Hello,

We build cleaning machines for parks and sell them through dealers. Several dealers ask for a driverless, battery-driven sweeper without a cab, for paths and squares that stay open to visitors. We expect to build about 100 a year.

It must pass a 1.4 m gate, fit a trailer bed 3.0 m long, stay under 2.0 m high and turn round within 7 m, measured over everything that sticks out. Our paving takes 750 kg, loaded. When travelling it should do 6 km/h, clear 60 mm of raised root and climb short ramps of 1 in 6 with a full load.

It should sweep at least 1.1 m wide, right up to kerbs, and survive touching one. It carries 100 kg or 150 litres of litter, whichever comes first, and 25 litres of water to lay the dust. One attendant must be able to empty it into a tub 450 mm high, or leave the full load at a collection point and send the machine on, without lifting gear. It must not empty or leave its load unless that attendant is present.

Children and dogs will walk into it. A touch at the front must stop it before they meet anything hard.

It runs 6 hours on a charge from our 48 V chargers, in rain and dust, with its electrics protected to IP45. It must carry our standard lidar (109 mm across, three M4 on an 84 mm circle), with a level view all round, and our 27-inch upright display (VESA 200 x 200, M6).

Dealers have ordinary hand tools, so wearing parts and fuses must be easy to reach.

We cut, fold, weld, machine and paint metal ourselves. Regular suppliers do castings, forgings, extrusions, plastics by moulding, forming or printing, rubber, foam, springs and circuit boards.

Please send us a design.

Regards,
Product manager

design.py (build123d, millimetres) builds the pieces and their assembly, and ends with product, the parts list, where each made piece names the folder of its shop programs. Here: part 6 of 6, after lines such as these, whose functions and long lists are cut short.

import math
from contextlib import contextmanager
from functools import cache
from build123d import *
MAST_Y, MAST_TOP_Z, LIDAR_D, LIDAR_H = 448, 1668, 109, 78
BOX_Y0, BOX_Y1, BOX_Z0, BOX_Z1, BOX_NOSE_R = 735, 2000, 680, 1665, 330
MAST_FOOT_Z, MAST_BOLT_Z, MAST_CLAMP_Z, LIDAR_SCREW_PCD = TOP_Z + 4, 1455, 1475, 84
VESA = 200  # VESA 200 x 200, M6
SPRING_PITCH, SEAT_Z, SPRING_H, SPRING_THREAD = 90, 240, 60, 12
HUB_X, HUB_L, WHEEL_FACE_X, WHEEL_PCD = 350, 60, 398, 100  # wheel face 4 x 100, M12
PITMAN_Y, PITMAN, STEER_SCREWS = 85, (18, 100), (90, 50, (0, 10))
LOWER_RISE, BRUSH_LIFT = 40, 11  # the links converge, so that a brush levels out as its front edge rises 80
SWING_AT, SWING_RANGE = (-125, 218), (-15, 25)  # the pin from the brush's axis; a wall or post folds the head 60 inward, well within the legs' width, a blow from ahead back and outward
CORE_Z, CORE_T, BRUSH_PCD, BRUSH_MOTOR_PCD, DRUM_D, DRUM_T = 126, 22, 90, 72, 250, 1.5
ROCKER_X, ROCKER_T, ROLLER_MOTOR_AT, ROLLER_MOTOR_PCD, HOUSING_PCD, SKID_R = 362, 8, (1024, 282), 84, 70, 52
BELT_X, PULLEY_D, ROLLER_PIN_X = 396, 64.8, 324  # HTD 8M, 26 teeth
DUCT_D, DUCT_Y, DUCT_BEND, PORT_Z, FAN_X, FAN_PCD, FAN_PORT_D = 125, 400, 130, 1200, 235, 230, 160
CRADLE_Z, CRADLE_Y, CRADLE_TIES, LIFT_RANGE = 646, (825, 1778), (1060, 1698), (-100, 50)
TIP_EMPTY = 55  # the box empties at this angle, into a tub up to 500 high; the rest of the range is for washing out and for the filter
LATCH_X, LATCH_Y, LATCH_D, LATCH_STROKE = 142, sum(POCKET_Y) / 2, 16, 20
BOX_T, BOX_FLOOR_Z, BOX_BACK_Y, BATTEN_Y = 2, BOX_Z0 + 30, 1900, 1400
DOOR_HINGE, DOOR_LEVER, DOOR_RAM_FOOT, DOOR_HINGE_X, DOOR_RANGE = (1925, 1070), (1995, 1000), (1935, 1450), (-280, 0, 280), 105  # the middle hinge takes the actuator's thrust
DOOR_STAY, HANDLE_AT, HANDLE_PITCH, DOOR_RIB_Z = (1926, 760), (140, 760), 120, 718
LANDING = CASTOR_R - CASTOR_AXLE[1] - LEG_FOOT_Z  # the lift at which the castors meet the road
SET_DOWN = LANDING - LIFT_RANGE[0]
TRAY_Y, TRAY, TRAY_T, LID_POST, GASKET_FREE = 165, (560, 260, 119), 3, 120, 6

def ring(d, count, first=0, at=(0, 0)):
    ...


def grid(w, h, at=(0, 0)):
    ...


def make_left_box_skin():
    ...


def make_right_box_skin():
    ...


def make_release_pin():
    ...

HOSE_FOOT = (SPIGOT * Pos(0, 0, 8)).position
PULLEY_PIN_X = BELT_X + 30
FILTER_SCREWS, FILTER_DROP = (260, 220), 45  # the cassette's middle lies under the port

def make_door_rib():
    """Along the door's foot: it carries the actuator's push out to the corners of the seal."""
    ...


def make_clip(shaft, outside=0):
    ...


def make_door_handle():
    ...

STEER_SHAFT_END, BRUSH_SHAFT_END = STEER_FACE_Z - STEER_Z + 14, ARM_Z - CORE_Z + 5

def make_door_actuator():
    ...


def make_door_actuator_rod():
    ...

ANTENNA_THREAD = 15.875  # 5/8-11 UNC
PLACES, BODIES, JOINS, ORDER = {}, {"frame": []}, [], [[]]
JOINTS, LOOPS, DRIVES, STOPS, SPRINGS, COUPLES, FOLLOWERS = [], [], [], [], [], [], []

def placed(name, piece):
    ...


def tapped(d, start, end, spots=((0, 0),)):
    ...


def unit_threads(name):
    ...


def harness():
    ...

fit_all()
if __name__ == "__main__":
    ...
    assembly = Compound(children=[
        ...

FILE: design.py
        *placed("Door rib", make_door_rib()),  # Door rib
        *placed("Door handle", make_door_handle()),  # Door handle
        *placed("Door actuator", make_door_actuator()),  # Door actuator
        *placed("Door actuator rod", make_door_actuator_rod()),  # Door actuator rod
        *placed("Release pin", make_release_pin()),  # Release pin
        *placed("Pull clip", make_clip(10, 30)),  # Pull clip
        *placed("Left box skin", make_left_box_skin()),  # Left box skin
        *placed("Right box skin", make_right_box_skin()),  # Right box skin
    ])
    product = {
        "name": "Cabless autonomous park sweeper",
        "yearly": 100,
        "pieces": {
            "Rail": {"folder": "rail", "material": "mild steel S235", "finish": "black paint"},
            "Cross tube": {"folder": "cross_tube", "material": "mild steel S235", "finish": "black paint"},
            "Outrigger": {"folder": "outrigger", "material": "mild steel S235", "finish": "black paint"},
            "End plate": {"folder": "end_plate", "material": "mild steel S235", "finish": "black paint"},
            "Hood sleeve": {"folder": "hood_sleeve", "material": "mild steel S235", "finish": "black paint"},
            "Guide arm": {"folder": "guide_arm", "material": "mild steel S235", "finish": "black paint"},
            "Guide sleeve": {"folder": "guide_sleeve", "material": "mild steel S235", "finish": "black paint"},
            "Rear outrigger": {"folder": "rear_outrigger", "material": "mild steel S235", "finish": "black paint"},
            "Deck post": {"folder": "deck_post", "material": "mild steel S235", "finish": "black paint"},
            "Spring tower": {"folder": "spring_tower", "material": "mild steel S235", "finish": "black paint"},
            "Spring sleeve": {"folder": "spring_sleeve", "material": "mild steel S235", "finish": "black paint"},
            "Hanger": {"folder": "hanger", "material": "mild steel S235", "finish": "black paint"},
            "Ram fork": {"folder": "ram_fork", "material": "mild steel S235", "finish": "black paint"},
            "Lift bracket": {"folder": "lift_bracket", "material": "mild steel S235", "finish": "black paint"},
            "Bumper horn": {"folder": "bumper_horn", "material": "mild steel S235", "finish": "black paint"},
            "Bumper beam": {"folder": "bumper_beam", "material": "mild steel S235", "finish": "black paint"},
            "Tail stay": {"folder": "tail_stay", "material": "mild steel S235", "finish": "black paint"},
            "Tail bar": {"folder": "tail_bar", "material": "mild steel S235", "finish": "black paint"},
            "Small lug": {"folder": "small_lug", "material": "mild steel S235", "finish": "black paint"},
            "Torque lug": {"folder": "torque_lug", "material": "mild steel S235", "finish": "black paint"},
            "Floor": {"folder": "floor", "material": "mild steel S235", "finish": "black paint"},
            "Rear post": {"folder": "rear_post", "material": "mild steel S235", "finish": "black paint"},
            "Back tube": {"folder": "back_tube", "material": "mild steel S235", "finish": "black paint"},
            "Bulkhead": {"folder": "bulkhead", "material": "mild steel S235", "finish": "black paint"},
            "Tank stop": {"folder": "tank_stop", "material": "mild steel S235", "finish": "black paint"},
            "Stud post": {"folder": "stud_post", "material": "mild steel S235", "finish": "black paint"},
            "Front post": {"folder": "front_post", "material": "mild steel S235", "finish": "black paint"},
            "Top tube": {"folder": "top_tube", "material": "mild steel S235", "finish": "black paint"},
            "Shelf tube": {"folder": "shelf_tube", "material": "mild steel S235", "finish": "black paint"},
            "Shelf sleeve": {"folder": "shelf_sleeve", "material": "mild steel S235", "finish": "black paint"},
            "Display plate": {"folder": "display_plate", "material": "mild steel S235", "finish": "black paint"},
            "Mast plate": {"folder": "mast_plate", "material": "mild steel S235", "finish": "black paint"},
            "Mast socket": {"folder": "mast_socket", "material": "mild steel S235", "finish": "black paint"},
            "Duct port": {"folder": "duct_port", "material": "mild steel S235", "finish": "black paint"},
            "Port flange": {"folder": "port_flange", "material": "mild steel S235", "finish": "black paint"},
            "Fan port": {"folder": "fan_port", "material": "mild steel S235", "finish": "black paint"},
            "Fan grille": {"folder": "fan_grille", "material": "mild steel S235", "finish": "black paint"},
            "Port seal": {"folder": "port_seal", "material": "foam", "finish": "black foam"},
            "Port shoe": {"folder": "port_shoe", "material": "PA12", "finish": "black plastic"},
            "Fan seal": {"folder": "fan_seal", "material": "foam", "finish": "black foam"},
            "Fan shoe": {"folder": "fan_shoe", "material": "PA12", "finish": "black plastic"},
            "Guide bush": {"folder": "guide_bush", "material": "phosphor bronze", "finish": "bronze"},
            "Tank pad": {"folder": "tank_pad", "material": "foam", "finish": "black foam"},
            "Duct collar": {"folder": "duct_collar", "material": "rubber EPDM", "finish": "black rubber"},
            "Splash strip": {"folder": "splash_strip", "material": "rubber EPDM", "finish": "black rubber"},
            "Grommet 3": {"bought": "membrane grommet 44 x 3", "finish": "black rubber", "material": "rubber", "grams": 6},
            "Grommet 2": {"bought": "membrane grommet 44 x 2", "finish": "black rubber", "material": "rubber", "grams": 6},
            "Rubber spring": {"bought": "fail-safe rubber cone spring 70 x 60 in a steel cup, with rebound stop, 200 N/mm upright, 500 N/mm across, 2 kN, M10 both ends", "finish": "black rubber", "material": "rubber", "grams": 400, "threads": tapped(10, 0, SPRING_THREAD) + tapped(10, SPRING_H, SPRING_H - SPRING_THREAD)},
            "Cap screw M10x130": {"bought": "ISO4762 M10x130", "finish": "stainless steel"},
            "Upper link": {"folder": "upper_link", "material": "mild steel S235", "finish": "black paint"},
            "Link bush": {"folder": "link_bush", "material": "phosphor bronze", "finish": "bronze"},
            "Lower link": {"folder": "lower_link", "material": "mild steel S235", "finish": "black paint"},
            "Spring anchor": {"bought": "grooved pin with neck DIN 1469 8 x 40", "finish": "zinc steel", "material": "steel", "grams": 15},
            "Swing lug": {"folder": "swing_lug", "material": "mild steel S235", "finish": "black paint"},
            "Centring lever": {"folder": "centring_lever", "material": "structural steel S355", "finish": "zinc steel"},
            "Lever bush": {"folder": "lever_bush", "material": "phosphor bronze", "finish": "bronze"},
            "Link pin": {"folder": "link_pin", "material": "stainless steel 303", "finish": "stainless steel"},
            "Clip 8": {"bought": "DIN6799 8"},
            "Brush actuator": {"bought": "linear actuator 24 V 40 W, 2 kN, 5 mm/s, self-locking, potentiometer, end switches set to 273 and 287, slotted eye, IP66", "finish": "aluminium", "material": "aluminium", "grams": 950},
            "Brush actuator rod": {"bought": "linear actuator 24 V 40 W, 2 kN, 5 mm/s, self-locking, potentiometer, end switches set to 273 and 287, slotted eye, IP66", "finish": "aluminium", "material": "aluminium", "grams": 220},
            "Long link pin": {"folder": "long_link_pin", "material": "stainless steel 303", "finish": "stainless steel"},
            "Relief spring": {"folder": "relief_spring", "material": "spring steel", "finish": "zinc steel"},
            "Torque tube": {"folder": "torque_tube", "material": "mild steel S235", "finish": "black paint"},
            "Rocker lever": {"folder": "rocker_lever", "material": "mild steel S235", "finish": "black paint"},
            "Rocker stub": {"folder": "rocker_stub", "material": "mild steel S235", "finish": "black paint"},
            "Rocker": {"folder": "rocker", "material": "mild steel S235", "finish": "black paint"},
            "Idler flange": {"folder": "idler_flange", "material": "mild steel S235", "finish": "black paint"},
            "Guard post": {"folder": "guard_post", "material": "mild steel S235", "finish": "black paint"},
            "Roller motor": {"bought": "brushless planetary gear motor 48 V 800 W 6:1, 500 rpm, Hall sensors, IP65", "finish": "black paint", "material": "steel", "grams": 5400, "threads": tapped(6, 0, -14, ring(ROLLER_MOTOR_PCD, 4, 45))},
            "Roller motor shaft": {"bought": "brushless planetary gear motor 48 V 800 W 6:1, 500 rpm, Hall sensors, IP65", "finish": "black paint", "material": "steel", "grams": 400},
            "Washer M6": {"bought": "ISO7089 M6"},
            "Cap screw M6x20": {"bought": "ISO4762 M6x20", "finish": "stainless steel"},
            "Pickup hood": {"folder": "pickup_hood", "material": "stainless steel 304", "finish": "stainless steel"},
            "Funnel plate": {"folder": "funnel_plate", "material": "stainless steel 304", "finish": "stainless steel"},
            "Chute wall": {"folder": "chute_wall", "material": "stainless steel 304", "finish": "stainless steel"},
            "Duct spigot": {"folder": "duct_spigot", "material": "stainless steel 304", "finish": "stainless steel"},
            "Left hood side": {"folder": "left_hood_side", "material": "stainless steel 304", "finish": "stainless steel"},
            "Right hood side": {"folder": "right_hood_side", "material": "stainless steel 304", "finish": "stainless steel"},
            "Lip bar": {"folder": "lip_bar", "material": "stainless steel 304", "finish": "stainless steel"},
            "Clinch nut": {"bought": "CLINCH M6"},
            "Side flap": {"folder": "side_flap", "material": "rubber EPDM", "finish": "black rubber"},
            "Side strip": {"folder": "side_strip", "material": "stainless steel 304", "finish": "stainless steel"},
            "Button screw M5x20": {"bought": "ISO7380 M5x20", "finish": "stainless steel"},
            "Lock nut M5": {"bought": "ISO7040 M5"},
            "Pickup lip": {"folder": "pickup_lip", "material": "rubber EPDM", "finish": "black rubber"},
            "Flap strip": {"folder": "flap_strip", "material": "stainless steel 304", "finish": "stainless steel"},
            "Button screw M5x12": {"bought": "ISO7380 M5x12", "finish": "stainless steel"},
            "Cross flap": {"folder": "cross_flap", "material": "rubber EPDM", "finish": "black rubber"},
            "Cap screw M8x55": {"bought": "ISO4762 M8x55", "finish": "stainless steel"},
            "Lock nut M8": {"bought": "ISO7040 M8"},
            "Duct hose": {"bought": "ribbed suction hose 125", "finish": "#b9855a rubber", "material": "TPU", "grams": 1150},
            "Band clamp": {"bought": "worm-drive band clamp 120-140", "finish": "stainless steel", "material": "stainless steel 304", "grams": 29, "flexible": True},
            "Roller shaft": {"folder": "roller_shaft", "material": "stainless steel 303", "finish": "stainless steel"},
            "Spring pin 6x40": {"bought": "slotted pin ISO 8752 6 x 40, hardened", "finish": "zinc steel", "material": "steel", "grams": 5},
            "Bearing housing": {"folder": "bearing_housing", "material": "aluminium 6061-T6", "finish": "aluminium"},
            "Roller bearing outer": {"bought": "sealed ball bearing 6204-2RS", "finish": "steel", "material": "steel", "grams": 70},
            "Roller bearing inner": {"bought": "sealed ball bearing 6204-2RS", "finish": "steel", "material": "steel", "grams": 36},
            "Cap screw M6x16": {"bought": "ISO4762 M6x16", "finish": "stainless steel"},
            "Roller pulley": {"bought": "timing pulley HTD 8M-20, 26 teeth, two flanges, bore 20, cross-drilled hub", "finish": "aluminium", "material": "aluminium", "grams": 245},
            "Motor pulley": {"bought": "timing pulley HTD 8M-20, 26 teeth, two flanges, bore 20, keyway, M5 set screw in the hub", "finish": "aluminium", "material": "aluminium", "grams": 240, "threads": [{"male": False, "d": 5, "pitch": 0.8, "from": [20, 0, PULLEY_PIN_X - BELT_X], "to": [12.8, 0, PULLEY_PIN_X - BELT_X]}]},
            "Set screw": {"bought": "ISO4026 M5x6"},
            "Belt": {"bought": "timing belt HTD 840-8M-20", "finish": "black rubber", "material": "rubber", "grams": 95},
            "Belt guard": {"folder": "belt_guard", "material": "ABS", "finish": "black paint"},
            "Cover bush": {"folder": "panel_bush", "material": "aluminium 6061-T6", "finish": "#9097a3 paint"},
            "Button screw M6x12": {"bought": "ISO7380 M6x12", "finish": "stainless steel"},
            "Roller brush": {"bought": "roller brush 250 x 660, nylon bristles in chevron rows on a slotted PP core", "finish": "#33343d plastic", "material": "PP", "grams": 3650},
            "Roller collar": {"folder": "roller_collar", "material": "acetal (POM)", "finish": "black plastic"},
            "Hood door": {"folder": "hood_door", "material": "stainless steel 304", "finish": "stainless steel"},
            "Button screw M6x10": {"bought": "ISO7380 M6x10", "finish": "stainless steel"},
            "Idler arm": {"folder": "idler_arm", "material": "mild steel S235", "finish": "black paint"},
            "Cap screw M8x20": {"bought": "ISO4762 M8x20", "finish": "stainless steel"},
            "End washer": {"bought": "washer 8.4 x 28 x 4", "finish": "stainless steel", "material": "stainless steel 304", "grams": 18},
            "Roller actuator": {"bought": "linear actuator 24 V 80 W, 2 kN, 15 mm/s, self-locking, potentiometer, end switches set to 189 and 272, splined push-only rod, IP66", "finish": "aluminium", "material": "aluminium", "grams": 900},
            "Roller actuator rod": {"bought": "linear actuator 24 V 80 W, 2 kN, 15 mm/s, self-locking, potentiometer, end switches set to 189 and 272, splined push-only rod, IP66", "finish": "aluminium", "material": "aluminium", "grams": 250},
            "Small clevis pin": {"folder": "small_clevis_pin", "material": "stainless steel 303", "finish": "stainless steel"},
            "Fan housing": {"bought": "centrifugal fan 280, 1250 m3/h at 2200 Pa, with brushless motor 48 V 1500 W 3900 rpm, IP65", "finish": "zinc steel", "material": "steel", "grams": 7400, "threads": tapped(6, 0, 12, ring(FAN_PCD, 4, 45))},
            "Fan wheel": {"bought": "centrifugal fan 280, 1250 m3/h at 2200 Pa, with brushless motor 48 V 1500 W 3900 rpm, IP65", "finish": "zinc steel", "material": "steel", "grams": 1300},
            "Computer": {"bought": "fanless vehicle computer 24 V 90 W with IMU, GNSS receiver, terminated CAN and Ethernet switch, IP67", "finish": "aluminium", "material": "aluminium", "grams": 3800, "threads": unit_threads("Computer")},
            "Button screw M5x10": {"bought": "ISO7380 M5x10", "finish": "stainless steel"},
            "Router": {"bought": "5G router 12 V 8 W, IP67", "finish": "dark grey paint", "material": "aluminium", "grams": 450, "threads": unit_threads("Router")},
            "Button screw M4x10": {"bought": "ISO7380 M4x10", "finish": "stainless steel"},
            "Traction controller": {"bought": "traction motor controller 48 V 120 A, CAN, IP65", "finish": "aluminium", "material": "aluminium", "grams": 2200, "threads": unit_threads("Traction controller")},
            "Sonar hub": {"bought": "ultrasonic hub 12 V, CAN, IP67", "finish": "black plastic", "material": "aluminium", "grams": 180, "threads": unit_threads("Sonar hub")},
            "Accessory fuses": {"bought": "sealed blade fuse box, IP67: 24 V 7.5, 5, 7.5, 2 and 1 A, 12 V 2 and 2 A", "finish": "black plastic", "material": "aluminium", "grams": 250, "threads": unit_threads("Accessory fuses")},
            "Cab fan": {"bought": "filter fan 120, 24 V 12 W, 150 m3/h through its mat, with guards and tachometer, IP55", "finish": "black plastic", "material": "PA6", "grams": 380, "threads": unit_threads("Cab fan")},
            "Tank": {"folder": "tank", "material": "HDPE", "finish": "white plastic"},
            "Tank fitting": {"bought": "push-in tank elbow 16 with its seal", "finish": "grey plastic", "material": "PA6", "grams": 8},
            "Float valve": {"bought": "side-entry float valve 32, to 10 bar, with its elbow and seal", "finish": "grey plastic", "material": "PA6", "grams": 60},
            "Overflow elbow": {"bought": "push-in tank elbow 32 for hose of 19 bore, with its seal", "finish": "grey plastic", "material": "PA6", "grams": 25},
            "Tank strap": {"folder": "tank_strap", "material": "stainless steel 304", "finish": "stainless steel"},
            "Lock nut M6": {"bought": "ISO7040 M6"},
            "Battery slide": {"folder": "battery_slide", "material": "aluminium 6061-T6", "finish": "aluminium"},
            "Battery": {"bought": "battery LiFePO4 48 V 230 Ah with protection, thermistor, CAN and fused charging port", "finish": "#2b3d55 paint", "material": "steel", "grams": 82000},
            "Cap screw M8x14": {"bought": "ISO4762 M8x14", "finish": "stainless steel"},
            "Main fuse": {"bought": "fuse 125 A 58 V in a sealed holder, IP67", "finish": "black plastic", "material": "aluminium", "grams": 150, "threads": unit_threads("Main fuse")},
            "Branch fuse": {"bought": "fuse 25 A 58 V in a sealed holder, IP67", "finish": "black plastic", "material": "aluminium", "grams": 90, "threads": unit_threads("Branch fuse")},
            "Contactor": {"bought": "disconnect unit 48 V 150 A, IP67: two contactors in series with mirror contacts, precharge relay and 22 ohm resistor, coils 24 V", "finish": "black plastic", "material": "aluminium", "grams": 1100, "threads": unit_threads("Contactor")},
            "Pump": {"bought": "diaphragm pump 24 V 30 W with strainer and outlet tee, IP65", "finish": "black plastic", "material": "aluminium", "grams": 750, "threads": unit_threads("Pump")},
            "Speaker": {"bought": "speaker with amplifier 12 V 15 W, IP65", "finish": "black plastic", "material": "aluminium", "grams": 500, "threads": unit_threads("Speaker")},
            "Drain cock": {"bought": "angled bulkhead drain cock 16 with its clamp", "finish": "grey plastic", "material": "PA6", "grams": 20},
            "Control tray": {"folder": "control_tray", "material": "aluminium 5052-H32", "finish": "aluminium"},
            "Tray corner": {"folder": "tray_corner", "material": "aluminium 6061-T6", "finish": "aluminium"},
            "Tray fan": {"bought": "filter fan 80, 24 V 3 W, 35 m3/h through its mat, with guards, IP55", "finish": "black plastic", "material": "PA6", "grams": 130, "threads": unit_threads("Tray fan")},
            "Tray filter": {"bought": "outlet filter 80, IP55", "finish": "black plastic", "material": "PA6", "grams": 35, "threads": unit_threads("Tray filter")},
            "Motor driver": {"bought": "brushless motor driver 48 V 40 A, CAN", "finish": "black paint", "material": "aluminium", "grams": 420, "threads": unit_threads("Motor driver")},
            "Actuator driver": {"bought": "ten-channel actuator driver 24 V 25 A with two safe enable inputs, analogue inputs and CAN", "finish": "black paint", "material": "aluminium", "grams": 450, "threads": unit_threads("Actuator driver")},
            "Converter": {"bought": "DC converter 48 V to 24 V 30 A and 12 V 15 A, current-limited", "finish": "aluminium", "material": "aluminium", "grams": 900, "threads": unit_threads("Converter")},
            "Safety relay": {"bought": "two-channel safety controller 24 V for stop buttons, safety edges, a hold-to-run key and the charging pilot", "finish": "yellow plastic", "material": "aluminium", "grams": 270, "threads": unit_threads("Safety relay")},
            "Fuse block": {"bought": "fuse block 58 V: 7.5, 15, 50, 30 and 7.5 A", "finish": "black plastic", "material": "aluminium", "grams": 250, "threads": unit_threads("Fuse block")},
            "Board spacer": {"bought": "hexagon spacer M3 x 15", "finish": "brass", "material": "brass C360", "grams": 3, "threads": tapped(3, 0, 15)},
            "Cap screw M3x8": {"bought": "ISO4762 M3x8", "finish": "stainless steel"},
            "Lid spacer": {"bought": "hexagon spacer M5 x 120", "finish": "aluminium", "material": "aluminium", "grams": 14, "threads": tapped(5, 0, LID_POST)},
            "Output board": {"folder": "output_board", "material": "FR4", "finish": "green"},
            "Cap screw M6x45": {"bought": "ISO4762 M6x45", "finish": "stainless steel"},
            "Display": {"bought": "outdoor display 27 inch 24 V 60 W, VESA 200, IP65", "finish": "#b4bcc9 plastic", "material": "aluminium", "grams": 7500, "threads": tapped(6, 0, 14, grid(VESA, VESA))},
            "Display trim": {"folder": "display_trim", "material": "aluminium 5052-H32", "finish": "aluminium"},
            "Lift actuator": {"bought": "linear actuator 24 V 200 W, 8 kN, stroke 160, 8 mm/s, self-locking, Hall feedback", "finish": "dark grey paint", "material": "steel", "grams": 4300},
            "Lift actuator rod": {"bought": "linear actuator 24 V 200 W, 8 kN, stroke 160, 8 mm/s, self-locking, Hall feedback", "finish": "dark grey paint", "material": "steel", "grams": 900},
            "Clevis pin": {"folder": "clevis_pin", "material": "stainless steel 303", "finish": "stainless steel"},
            "Clip 12": {"bought": "DIN6799 12"},
            "Deck": {"folder": "deck", "material": "aluminium 5052-H32", "finish": "black paint"},
            "Isolator": {"bought": "battery isolator switch 48 V 250 A, IP67", "finish": "black plastic", "material": "aluminium", "grams": 250, "threads": unit_threads("Isolator")},
            "Key switch": {"bought": "spring-return key switch 22 mm, two contacts, IP67, with its clamp", "finish": "black plastic", "material": "PA6", "grams": 60},
            "Cradle rail": {"folder": "cradle_rail", "material": "mild steel S235", "finish": "black paint"},
            "Cradle tie": {"folder": "cradle_tie", "material": "mild steel S235", "finish": "black paint"},
            "Cradle brace": {"folder": "cradle_brace", "material": "mild steel S235", "finish": "black paint"},
            "Tipping hanger": {"folder": "tipping_hanger", "material": "mild steel S235", "finish": "black paint"},
            "Tipping boss": {"folder": "tipping_boss", "material": "mild steel S235", "finish": "black paint"},
            "Big lug": {"folder": "big_lug", "material": "mild steel S235", "finish": "black paint"},
            "Guide socket": {"folder": "guide_socket", "material": "mild steel S235", "finish": "black paint"},
            "Load cell": {"bought": "button load cell 2 kN with amplifier, IP68", "finish": "stainless steel", "material": "stainless steel 304", "grams": 55},
            "Guide rod": {"folder": "guide_rod", "material": "steel C45", "finish": "chrome"},
            "Spring pin 8x50": {"bought": "slotted pin ISO 8752 8 x 50, hardened", "finish": "zinc steel", "material": "steel", "grams": 12},
            "Cradle edge": {"bought": "safety edge 16 x 34 x 860, two channels, IP67", "finish": "black rubber", "material": "rubber", "grams": 300},
            "Tipping actuator": {"bought": "linear actuator 24 V 300 W, 10 kN, stroke 340, 10 mm/s, self-locking, Hall feedback", "finish": "dark grey paint", "material": "steel", "grams": 5300},
            "Tipping actuator rod": {"bought": "linear actuator 24 V 300 W, 10 kN, stroke 340, 10 mm/s, self-locking, Hall feedback", "finish": "dark grey paint", "material": "steel", "grams": 1600},
            "Tipping beam": {"folder": "tipping_beam", "material": "structural steel S355", "finish": "black paint"},
            "Tine": {"folder": "tine", "material": "structural steel S355", "finish": "black paint"},
            "Tipping arm": {"folder": "tipping_arm", "material": "structural steel S355", "finish": "black paint"},
            "Tipping lug": {"folder": "tipping_lug", "material": "structural steel S355", "finish": "black paint"},
            "Latch shelf": {"folder": "latch_shelf", "material": "mild steel S235", "finish": "black paint"},
            "Dock socket": {"bought": "floating docking connector with sprung butt contacts, 19 ways, 24 V 16 A, IP67: socket", "finish": "black plastic", "material": "aluminium", "grams": 180, "threads": unit_threads("Dock socket")},
            "Box latch": {"bought": "motor-driven locking bolt 16, stroke 20, 24 V 15 W, 300 N, self-locking, with a switch at each end, IP67", "finish": "zinc steel", "material": "steel", "grams": 450, "threads": unit_threads("Box latch")},
            "Latch bolt": {"bought": "motor-driven locking bolt 16, stroke 20, 24 V 15 W, 300 N, self-locking, with a switch at each end, IP67", "finish": "zinc steel", "material": "steel", "grams": 160},
            "Tipping pin": {"folder": "tipping_pin", "material": "stainless steel 303", "finish": "stainless steel"},
            "Clip 19": {"bought": "E-clip DIN 6799 size 19", "finish": "blackened steel", "material": "spring steel", "grams": 7},
            "Axle beam": {"folder": "axle_beam", "material": "mild steel S235", "finish": "black paint"},
            "Upper fork": {"folder": "upper_fork", "material": "mild steel S235", "finish": "black paint"},
            "Fork rib": {"folder": "fork_rib", "material": "mild steel S235", "finish": "black paint"},
            "Lower fork": {"folder": "lower_fork", "material": "mild steel S235", "finish": "black paint"},
            "Steering plate": {"folder": "steering_plate", "material": "mild steel S235", "finish": "black paint"},
            "Steering motor": {"bought": "worm gear motor 48 V 250 W 300:1 with absolute angle sensor", "finish": "aluminium", "material": "aluminium", "grams": 4600, "threads": tapped(8, 0, 18, grid(*STEER_SCREWS))},
            "Steering shaft": {"bought": "worm gear motor 48 V 250 W 300:1 with absolute angle sensor", "finish": "aluminium", "material": "aluminium", "grams": 400, "threads": tapped(8, -STEER_SHAFT_END, 20 - STEER_SHAFT_END)},
            "Pitman hub": {"folder": "pitman_hub", "material": "mild steel S235", "finish": "black paint"},
            "Pitman arm": {"folder": "pitman_arm", "material": "mild steel S235", "finish": "black paint"},
            "Knuckle": {"folder": "knuckle", "material": "mild steel S235", "finish": "black paint"},
            "Stub axle": {"folder": "stub_axle", "material": "structural steel S355", "finish": "black paint"},
            "Steering arm": {"folder": "steering_arm", "material": "mild steel S235", "finish": "black paint"},
            "Kingpin bush": {"folder": "kingpin_bush", "material": "phosphor bronze", "finish": "bronze"},
            "Kingpin": {"folder": "kingpin", "material": "stainless steel 303", "finish": "stainless steel"},
            "Clip 15": {"bought": "E-clip DIN 6799 size 15", "finish": "blackened steel", "material": "spring steel", "grams": 4},
            "Front hub": {"folder": "front_hub", "material": "aluminium 6061-T6", "finish": "black anodised aluminium"},
            "Hub bearing outer": {"bought": "sealed ball bearing 6205-2RS", "finish": "steel", "material": "steel", "grams": 83},
            "Hub bearing inner": {"bought": "sealed ball bearing 6205-2RS", "finish": "steel", "material": "steel", "grams": 45},
            "Hub spacer": {"folder": "hub_spacer", "material": "mild steel S235", "finish": "zinc steel"},
            "Thick washer": {"bought": "hardened washer 17 x 32 x 5", "finish": "zinc steel", "material": "steel", "grams": 23},
            "Lock nut M16": {"bought": "ISO7040 M16"},
            "Washer M10": {"bought": "ISO7089 M10"},
            "Tie bar": {"folder": "tie_bar", "material": "mild steel S235", "finish": "zinc steel"},
            "Rod end": {"bought": "rod end M10 male, ISO 12240-4", "finish": "steel", "material": "steel", "grams": 55, "threads": [{"male": True, "d": 10, "pitch": 1.5, "from": [0, 16, 0], "to": [0, 48, 0]}]},
            "Rod end ball": {"bought": "rod end M10 male, ISO 12240-4", "finish": "steel", "material": "steel", "grams": 15},
            "Thin nut M10": {"bought": "ISO4035 M10"},
            "Cap screw M10x40": {"bought": "ISO4762 M10x40", "finish": "stainless steel"},
            "Lock nut M10": {"bought": "ISO7040 M10"},
            "Axle housing": {"bought": "drive axle: 30:1 differential gearbox, motor 48 V 1500 W, spring-applied brake 24 V, encoder", "finish": "dark grey paint", "material": "steel", "grams": 12000},
            "Traction motor": {"bought": "drive axle: 30:1 differential gearbox, motor 48 V 1500 W, spring-applied brake 24 V, encoder", "finish": "dark grey paint", "material": "steel", "grams": 10500},
            "Parking brake": {"bought": "drive axle: 30:1 differential gearbox, motor 48 V 1500 W, spring-applied brake 24 V, encoder", "finish": "dark grey paint", "material": "steel", "grams": 2200},
            "Motor encoder": {"bought": "drive axle: 30:1 differential gearbox, motor 48 V 1500 W, spring-applied brake 24 V, encoder", "finish": "dark grey paint", "material": "steel", "grams": 150},
            "Half shaft": {"bought": "drive axle: 30:1 differential gearbox, motor 48 V 1500 W, spring-applied brake 24 V, encoder", "finish": "dark grey paint", "material": "steel", "grams": 2300, "threads": tapped(12, 0, -14, ring(WHEEL_PCD, 4, 45))},
            "Cap screw M10x20": {"bought": "ISO4762 M10x20", "finish": "stainless steel"},
            "Torque link": {"bought": "link with two rubber-bushed eyes of 10, 115 apart, 6 kN", "finish": "black paint", "material": "steel", "grams": 220},
            "Cap screw M10x45": {"bought": "ISO4762 M10x45", "finish": "stainless steel"},
            "Face panel": {"folder": "face_panel", "material": "ABS", "finish": "#101014 paint"},
            "Window": {"folder": "window", "material": "acrylic", "finish": "clear"},
            "Chin strap": {"folder": "chin_strap", "material": "PA12", "finish": "white plastic"},
            "Hood": {"folder": "hood", "material": "ABS", "finish": "white paint"},
            "Roof strap": {"folder": "roof_strap", "material": "PA12", "finish": "white plastic"},
            "Roof band": {"folder": "roof_band", "material": "ABS", "finish": "white paint"},
            "Crease block": {"folder": "crease_block", "material": "PA12", "finish": "white plastic"},
            "Nose": {"folder": "nose", "material": "ABS", "finish": "white paint"},
            "Left shoulder strap": {"folder": "left_shoulder_strap", "material": "PA12", "finish": "white plastic"},
            "Left pillar strap": {"folder": "left_pillar_strap", "material": "PA12", "finish": "white plastic"},
            "Left roof block": {"folder": "left_roof_block", "material": "PA12", "finish": "white plastic"},
            "Left nose block": {"folder": "left_nose_block", "material": "PA12", "finish": "white plastic"},
            "Insert M6": {"bought": "INSERT M6x10"},
            "Left brow light": {"bought": "TPU-sheathed LED strip 24 V 3 W, left", "finish": "#4a50c8 plastic", "material": "TPU", "grams": 25},
            "Right shoulder strap": {"folder": "right_shoulder_strap", "material": "PA12", "finish": "white plastic"},
            "Right pillar strap": {"folder": "right_pillar_strap", "material": "PA12", "finish": "white plastic"},
            "Right roof block": {"folder": "right_roof_block", "material": "PA12", "finish": "white plastic"},
            "Right nose block": {"folder": "right_nose_block", "material": "PA12", "finish": "white plastic"},
            "Right brow light": {"bought": "TPU-sheathed LED strip 24 V 3 W, right", "finish": "#4a50c8 plastic", "material": "TPU", "grams": 25},
            "Sonar seat": {"folder": "sonar_seat", "material": "PA12", "finish": "white paint"},
            "Sonar": {"bought": "ultrasonic sensor 12 V, IP67", "finish": "#222428 plastic", "material": "PA6", "grams": 15},
            "Small camera": {"bought": "flush camera 12 V 1 W, IP67", "finish": "#222428 plastic", "material": "PA6", "grams": 15},
            "Depth camera housing": {"folder": "depth_camera_housing", "material": "PA12", "finish": "#101014 paint"},
            "Depth camera": {"bought": "depth camera 12 V 4 W, IP67", "finish": "#1c1c22 plastic", "material": "PA6", "grams": 120},
            "Light sensor": {"bought": "daylight sensor for the display, IP67", "finish": "#0b0b10 plastic", "material": "PA6", "grams": 20},
            "Window ledge": {"folder": "window_ledge", "material": "acrylic", "finish": "#101014 plastic"},
            "Camera cowl": {"folder": "camera_cowl", "material": "PA12", "finish": "#101014 paint"},
            "Front camera": {"bought": "camera 12 V 3 W, IP67", "finish": "#0b0b10 plastic", "material": "PA6", "grams": 220},
            "Camera ring": {"folder": "camera_ring", "material": "PA12", "finish": "#e6e8ec paint"},
            "Shell washer": {"bought": "washer 6.4 x 25 x 2", "finish": "stainless steel", "material": "stainless steel 304", "grams": 7},
            "Button screw M6x14": {"bought": "ISO7380 M6x14", "finish": "stainless steel"},

            "Mast pillar": {"folder": "mast_pillar", "material": "aluminium 6061-T6", "finish": "aluminium"},
            "Lidar seat": {"folder": "lidar_seat", "material": "aluminium 6061-T6", "finish": "aluminium"},
            "Lidar": {"bought": "16-line lidar 12 V 12 W", "finish": "#0d1a26 plastic", "material": "aluminium", "grams": 870, "threads": tapped(4, 0, 10, ring(LIDAR_SCREW_PCD, 3, 90)) + tapped(4, LIDAR_H, LIDAR_H - 10, ring(LIDAR_SCREW_PCD, 3, 90))},
            "Cap screw M4x12": {"bought": "ISO4762 M4x12", "finish": "stainless steel"},
            "Cap screw M8x70": {"bought": "ISO4762 M8x70", "finish": "stainless steel"},
            "Mast cover": {"folder": "mast_cover", "material": "ASA", "finish": "#101014 plastic"},
            "Antenna dish": {"folder": "antenna_dish", "material": "PA12", "finish": "white paint"},
            "Antenna": {"bought": "GNSS antenna, 5/8-11", "finish": "white plastic", "material": "aluminium", "grams": 160, "threads": [{"male": False, "d": ANTENNA_THREAD, "pitch": 2.309, "from": [0, 0, 0], "to": [0, 0, 20]}]},
            "Antenna bolt": {"bought": "hexagon bolt 5/8-11 x 7/8", "finish": "stainless steel", "material": "stainless steel 304", "grams": 65, "threads": [{"male": True, "d": ANTENNA_THREAD, "pitch": 2.309, "from": [0, 0, 0], "to": [0, 0, -22]}]},
            "Antenna radome": {"folder": "antenna_radome", "material": "PA12", "finish": "white paint"},
            "Wheel": {"bought": "wheel 15x4.5-8, steel rim, 4 x 100", "finish": "#232325 rubber", "material": "steel", "grams": 7000},
            "Hex bolt M12x20": {"bought": "ISO4017 M12x20", "finish": "zinc steel"},
            "Bumper": {"folder": "bumper", "material": "foam", "finish": "#6e6f74 foam"},
            "Bumper plate": {"folder": "bumper_plate", "material": "aluminium 5052-H32", "finish": "aluminium"},
            "Safety edge": {"bought": "safety edge 22 x 286, two channels", "finish": "#85868a rubber", "material": "rubber", "grams": 110},
            "Number plate": {"folder": "number_plate", "material": "aluminium 5052-H32", "finish": "white paint"},
            "Left skirt": {"folder": "left_skirt", "material": "ABS", "finish": "white paint"},
            "Left skirt block": {"folder": "left_skirt_block", "material": "PA12", "finish": "white plastic"},
            "Left tail strap": {"folder": "left_tail_strap", "material": "PA12", "finish": "white plastic"},
            "Reflector": {"bought": "self-adhesive reflector 18", "finish": "grey plastic", "material": "acrylic", "grams": 1},
            "Rub strip": {"folder": "rub_strip", "material": "rubber EPDM", "finish": "black rubber"},
            "Trim rivet": {"bought": "push-in nylon rivet 5 for a panel of 3", "finish": "#b8bcc2 plastic", "material": "PA6", "grams": 0.3},
            "Panel bush": {"folder": "panel_bush", "material": "aluminium 6061-T6", "finish": "white paint"},
            "Skirt screw M6x12": {"bought": "ISO7380 M6x12", "finish": "white paint"},
            "Left light strip": {"bought": "TPU-sheathed LED strip 24 V 4 W, left", "finish": "#6f74e8 plastic", "material": "TPU", "grams": 50},
            "Water filler": {"bought": "hose coupling with check valve, outlet tee, cap and clamp", "finish": "#4b5246 plastic", "material": "PA6", "grams": 80},
            "Right skirt": {"folder": "right_skirt", "material": "ABS", "finish": "white paint"},
            "Right skirt block": {"folder": "right_skirt_block", "material": "PA12", "finish": "white plastic"},
            "Right tail strap": {"folder": "right_tail_strap", "material": "PA12", "finish": "white plastic"},
            "Right light strip": {"bought": "TPU-sheathed LED strip 24 V 4 W, right", "finish": "#6f74e8 plastic", "material": "TPU", "grams": 50},
            "Charge socket": {"bought": "charging socket 48 V 50 A with two pilot contacts that open while a plug is in, cap and clamp", "finish": "#4b5246 plastic", "material": "PA6", "grams": 160},
            "Tail": {"folder": "tail", "material": "ABS", "finish": "white paint"},
            "Tail lamp": {"bought": "tail lamp 24 V 2 W", "finish": "#c0281e plastic", "material": "PA6", "grams": 50},
            "Brush arm": {"folder": "brush_arm", "material": "mild steel S235", "finish": "#4a4d52 paint"},
            "Swing hub": {"folder": "swing_hub", "material": "mild steel S235", "finish": "black paint"},
            "Cover post": {"folder": "cover_post", "material": "mild steel S235", "finish": "black paint"},
            "Brush drum": {"folder": "brush_drum", "material": "mild steel S235", "finish": "#4a4d52 paint"},
            "Wrap guard": {"folder": "wrap_guard", "material": "mild steel S235", "finish": "#4a4d52 paint"},
            "Arm rib": {"folder": "arm_rib", "material": "mild steel S235", "finish": "#4a4d52 paint"},
            "Rail stay": {"folder": "rail_stay", "material": "mild steel S235", "finish": "#4a4d52 paint"},
            "Touch rail": {"folder": "touch_rail", "material": "mild steel S235", "finish": "#26272b paint"},
            "Tube plug": {"bought": "domed nylon plug for tube 16 x 1.5", "finish": "black plastic", "material": "PA6", "grams": 1},
            "Rail edge": {"bought": "hollow safety edge 22 x 50 x 400 for a tube of 16, overtravel 30, two channels, IP67", "finish": "#26272b rubber", "material": "rubber", "grams": 190},
            "Swing bush": {"folder": "swing_bush", "material": "acetal (POM)", "finish": "black plastic"},
            "Spring pin 8x55": {"bought": "slotted pin ISO 8752 8 x 55, hardened", "finish": "zinc steel", "material": "steel", "grams": 13},
            "Swing spring": {"folder": "swing_spring", "material": "spring steel", "finish": "zinc steel"},
            "Lead grommet": {"bought": "grommet 20 x 2", "finish": "black rubber", "material": "rubber", "grams": 2},
            "Brush motor": {"bought": "brushless planetary gear motor 48 V 120 W 28:1, Hall sensors, IP65", "finish": "black paint", "material": "steel", "grams": 2700, "threads": tapped(6, 0, 14, ring(BRUSH_MOTOR_PCD, 4, 45))},
            "Brush shaft": {"bought": "brushless planetary gear motor 48 V 120 W 28:1, Hall sensors, IP65", "finish": "black paint", "material": "steel", "grams": 350, "threads": tapped(8, -BRUSH_SHAFT_END, 20 - BRUSH_SHAFT_END)},
            "Brush hub": {"folder": "brush_hub", "material": "aluminium 6061-T6", "finish": "aluminium"},
            "Disc brush": {"bought": "disc brush 520, nylon bristles on a PP core", "finish": "#33343d plastic", "material": "PP", "grams": 2400},
            "Hex bolt M8x35": {"bought": "ISO4017 M8x35", "finish": "zinc steel"},
            "Brush cover": {"folder": "brush_cover", "material": "ABS", "finish": "#9097a3 paint"},
            "Cover screw M6x12": {"bought": "ISO7380 M6x12", "finish": "#9097a3 paint"},
            "Jet holder": {"folder": "jet_holder", "material": "PA12", "finish": "#101014 paint"},
            "Jet": {"bought": "deflector spray jet with 0.5 bar anti-drip valve", "finish": "stainless steel", "material": "stainless steel 304", "grams": 35},
            "Swing pin": {"folder": "swing_pin", "material": "stainless steel 303", "finish": "stainless steel"},
            "Spring pin 8x75": {"bought": "slotted pin ISO 8752 8 x 75, hardened", "finish": "zinc steel", "material": "steel", "grams": 18},
            "Stop dowel": {"bought": "dowel pin ISO 8734 12 x 75, hardened", "finish": "steel", "material": "steel", "grams": 66},
            "Control lid": {"folder": "control_lid", "material": "aluminium 5052-H32", "finish": "aluminium"},
            "Lid gasket": {"folder": "lid_gasket", "material": "foam", "finish": "black foam"},
            "Sealing washer M5": {"bought": "NYLON M5"},
            "Left cheek": {"folder": "left_cheek", "material": "ABS", "finish": "white paint"},
            "Left cheek seal": {"bought": "EPDM edge welt 6 x 1250, left", "finish": "black rubber", "material": "rubber", "grams": 35},
            "Side pod": {"folder": "side_pod", "material": "PA12", "finish": "white paint"},
            "Fisheye": {"bought": "fisheye camera 12 V 2 W, IP67", "finish": "#1a2228 plastic", "material": "PA6", "grams": 40},
            "Stop button": {"bought": "emergency stop button 22 mm, two contacts, with its clamp", "finish": "#c0281e plastic", "material": "PA6", "grams": 50},
            "Right cheek": {"folder": "right_cheek", "material": "ABS", "finish": "white paint"},
            "Right cheek seal": {"bought": "EPDM edge welt 6 x 1250, right", "finish": "black rubber", "material": "rubber", "grams": 35},
            "Box floor": {"folder": "box_floor", "material": "aluminium 5052-H32", "finish": "white paint"},
            "Box bearer": {"folder": "box_bearer", "material": "aluminium 6061-T6", "finish": "white paint"},
            "Tipping bearer": {"folder": "tipping_bearer", "material": "aluminium 6061-T6", "finish": "white paint"},
            "Box spine": {"folder": "box_spine", "material": "aluminium 6061-T6", "finish": "white paint"},
            "Box pocket": {"folder": "box_pocket", "material": "aluminium 6061-T6", "finish": "white paint"},
            "Leg pad": {"folder": "leg_pad", "material": "aluminium 6061-T6", "finish": "white paint"},
            "Dock plate": {"folder": "dock_plate", "material": "aluminium 5052-H32", "finish": "white paint"},
            "Box back": {"folder": "box_back", "material": "aluminium 5052-H32", "finish": "white paint"},
            "Box wrap": {"folder": "box_wrap", "material": "aluminium 5052-H32", "finish": "white paint"},
            "Box rib": {"folder": "box_rib", "material": "aluminium 6061-T6", "finish": "white paint"},
            "Front upright": {"folder": "front_upright", "material": "aluminium 6061-T6", "finish": "white paint"},
            "Door spine": {"folder": "door_spine", "material": "aluminium 6061-T6", "finish": "white paint"},
            "Box baffle": {"folder": "box_baffle", "material": "aluminium 5052-H32", "finish": "white paint"},
            "Box wall": {"folder": "box_wall", "material": "aluminium 5052-H32", "finish": "white paint"},
            "Skin batten": {"folder": "skin_batten", "material": "aluminium 6061-T6", "finish": "white paint"},
            "Skin post": {"folder": "skin_post", "material": "aluminium 6061-T6", "finish": "white paint"},
            "Hinge block": {"folder": "hinge_block", "material": "aluminium 5052-H32", "finish": "white paint"},
            "Door lug": {"folder": "door_lug", "material": "aluminium 5052-H32", "finish": "white paint"},
            "Shaker grommet": {"bought": "membrane grommet 20 x 3", "finish": "black rubber", "material": "rubber", "grams": 2},
            "Filter hatch": {"folder": "filter_hatch", "material": "aluminium 5052-H32", "finish": "white paint"},
            "Hatch seal": {"folder": "hatch_seal", "material": "foam", "finish": "black foam"},
            "Filter": {"bought": "panel filter cassette 3 m2 with its gasket and shaker 24 V 20 W", "finish": "#d9d2b8 plastic", "material": "PP", "grams": 2200, "threads": tapped(6, 0, 14, grid(*FILTER_SCREWS))},
            "Hatch bush": {"folder": "hatch_bush", "material": "aluminium 6061-T6", "finish": "white paint"},
            "Box connector": {"bought": "sealed connector box, seven keyed sockets, 24 V 16 A, IP67", "finish": "black plastic", "material": "aluminium", "grams": 160, "threads": unit_threads("Box connector")},
            "Dock plug": {"bought": "floating docking connector with sprung butt contacts, 19 ways, 24 V 16 A, IP67: plug", "finish": "black plastic", "material": "aluminium", "grams": 120},
            "Leg": {"folder": "leg", "material": "mild steel S235", "finish": "white paint"},
            "Leg plate": {"folder": "leg_plate", "material": "mild steel S235", "finish": "white paint"},
            "Castor fork": {"bought": "castor 100 with brake, sprung direction lock and cross-drilled stem", "finish": "black plastic", "material": "PA6", "grams": 420},
            "Castor wheel": {"bought": "castor 100 with brake, sprung direction lock and cross-drilled stem", "finish": "black plastic", "material": "PA6", "grams": 260},
            "Cap screw M6x50": {"bought": "ISO4762 M6x50", "finish": "stainless steel"},
            "Door seal": {"folder": "door_seal", "material": "foam", "finish": "black foam"},
            "Door": {"folder": "door", "material": "aluminium 5052-H32", "finish": "white paint"},
            "Door strap": {"folder": "door_strap", "material": "aluminium 5052-H32", "finish": "white paint"},
            "Door rib": {"folder": "door_rib", "material": "aluminium 6061-T6", "finish": "white paint"},
            "Door handle": {"bought": "bow handle 120 with two M6 inserts", "finish": "black plastic", "material": "PA6", "grams": 60, "threads": tapped(6, 0, 12, grid(HANDLE_PITCH, 0))},
            "Door actuator": {"bought": "linear actuator 24 V 120 W, 4 kN, 10 mm/s, self-locking, potentiometer, end switches set to 297 and 454.5, IP66", "finish": "aluminium", "material": "aluminium", "grams": 1850},
            "Door actuator rod": {"bought": "linear actuator 24 V 120 W, 4 kN, 10 mm/s, self-locking, potentiometer, end switches set to 297 and 454.5, IP66", "finish": "aluminium", "material": "aluminium", "grams": 380},
            "Release pin": {"folder": "release_pin", "material": "stainless steel 303", "finish": "stainless steel"},
            "Pull clip": {"bought": "horseshoe clip 30 for a groove of 8, pulled by hand", "finish": "zinc steel", "material": "spring steel", "grams": 5},
            "Left box skin": {"folder": "left_box_skin", "material": "ABS", "finish": "white paint"},
            "Right box skin": {"folder": "right_box_skin", "material": "ABS", "finish": "white paint"},
        },
        "bodies": BODIES, "joins": JOINS, "joints": JOINTS, "loops": LOOPS, "stops": STOPS, "springs": SPRINGS, "couples": COUPLES, "followers": FOLLOWERS, "drives": DRIVES,
        "rolls": {"along": [0, -1, 0], "wheels": [["left front wheel", "Wheel-1"], ["left rear wheel", "Wheel-2"], ["right front wheel", "Wheel-3"], ["right rear wheel", "Wheel-4"]]},
        "tools": [{"on": "Box floor-1", "at": [0, 1320, BOX_FLOOR_Z + 150], "payload_kg": 100}],
        "carries": [{"on": ["Box floor-1"], "newtons": 1000}],
        # Rails: 48 V, 125 A (25 mm2) from the battery through main fuse and isolator. Behind the two contactors and their precharge: the traction controller (120 A)
        #   and the fuse block, which feeds the motor drivers of right brush (7.5 A), steering (15 A; both 1.5 mm2), fan (50 A, 6 mm2), roller (30 A, 4 mm2) and left brush (7.5 A).
        #   Ahead of them, through the 25 A branch fuse: the converter, limited to 24 V, 30 A and 12 V, 15 A. It feeds the actuator driver (4 mm2) and the accessory fuses:
        #   computer (7.5 A), display (5 A), cab fan (2 A), the control box's two fans (1 A), safety relay and, through that, the output board (7.5 A) on 24 V; router and sonar hub (2 A each) on 12 V.
        #   Charging: 50 A, two cores of 16 mm2. Lidar, cameras and antenna take their supply from the computer. Behind fuse block and converter each cable holds its own return.
        #   Draw, with losses: 1550 W at three quarters of the fan's flow, 2500 W at all of it for a fifth of the time; 1750 W in the mean, from 11 kWh for 6.3 hours.
        # Motors: traction motor and encoder to the traction controller; steering, fan, roller and brush motors, with their Hall or angle sensors,
        #   each by one cable to its motor driver; the seven actuators with their feedback, the box latches, the four load cells and the filter's shaker to the actuator driver.
        #   What the box carries is reached through the docking connector.
        # Output board: parking brake, pump, light strips, tail lamps. Computer: lidar, antenna, cameras, display, speaker, router, and CAN to all drivers and the battery, terminated at both ends.
        # Stop: both buttons and the edges on both touch rails, bumper and cradle open the safety relay, which drops the contactors, watches their mirror contacts, and cuts
        #   the actuator driver's enable and the brake's supply; the computer stays on. Near what lidar, depth camera or sonars see the sweeper creeps at 0.3 m/s, and stops in 40;
        #   in the last half metre at 0.2 m/s, and stops in 22. The bumper's foam gives 70; a rail's edge gives 27 before the cover is met, and then the head swings aside.
        #   A plug in the charging socket opens its pilot contacts, and so the safety relay: the contactors stay open and the brake on until it is drawn.
        #   Box lift, tipping, door and latches have power only while an attendant holds the key switch over; tipping also needs both bolts shot.
        "cables": harness(),
        "order": ORDER[0],
        "show": [
            {"move": {"roll": 900, "left brush": 1080, "right brush": 1080, "roller": 2160, "fan": 3600}, "seconds": 2, "steady": True},
            {"move": {"roll": 1300, "steering": 30, "left brush": 1620, "right brush": 1620, "roller": 3240, "fan": 5400, "left brush swing": 20, "right brush swing": SWING_RANGE[0], "right brush lift": 1}, "seconds": 1, "steady": True},
            {"move": {"steering": 0, "left brush swing": 0, "right brush swing": 0, "left brush lift": BRUSH_LIFT, "right brush lift": BRUSH_LIFT, "roller lift": 18, "box lift": LIFT_RANGE[1]}, "seconds": 1},
            {"move": {"door": DOOR_RANGE, "box tip": 5}, "seconds": 0.5},
            {"move": {"box tip": TIP_EMPTY}, "seconds": 1},
            {"move": {"box tip": 0, "door": 0}, "seconds": 1},
            {"move": {"left box latch": LATCH_STROKE, "right box latch": LATCH_STROKE}, "seconds": 0.2},
            {"move": {"box lift": LANDING}, "seconds": 0.6},
            {"move": {"box lift": LIFT_RANGE[0], "box set-down": SET_DOWN}, "seconds": 0.3}],
        "spec": {"grams": 450000, "volts": 48, "watts": 1750, "run_hours": 6, "ip": 45,
                 "flows": [{"of": "air", "bar": 0.022, "in": [round(c) for c in HOSE_FOOT], "out": [0, BOX_Y0, PORT_Z], "bore": 120}]},
    }
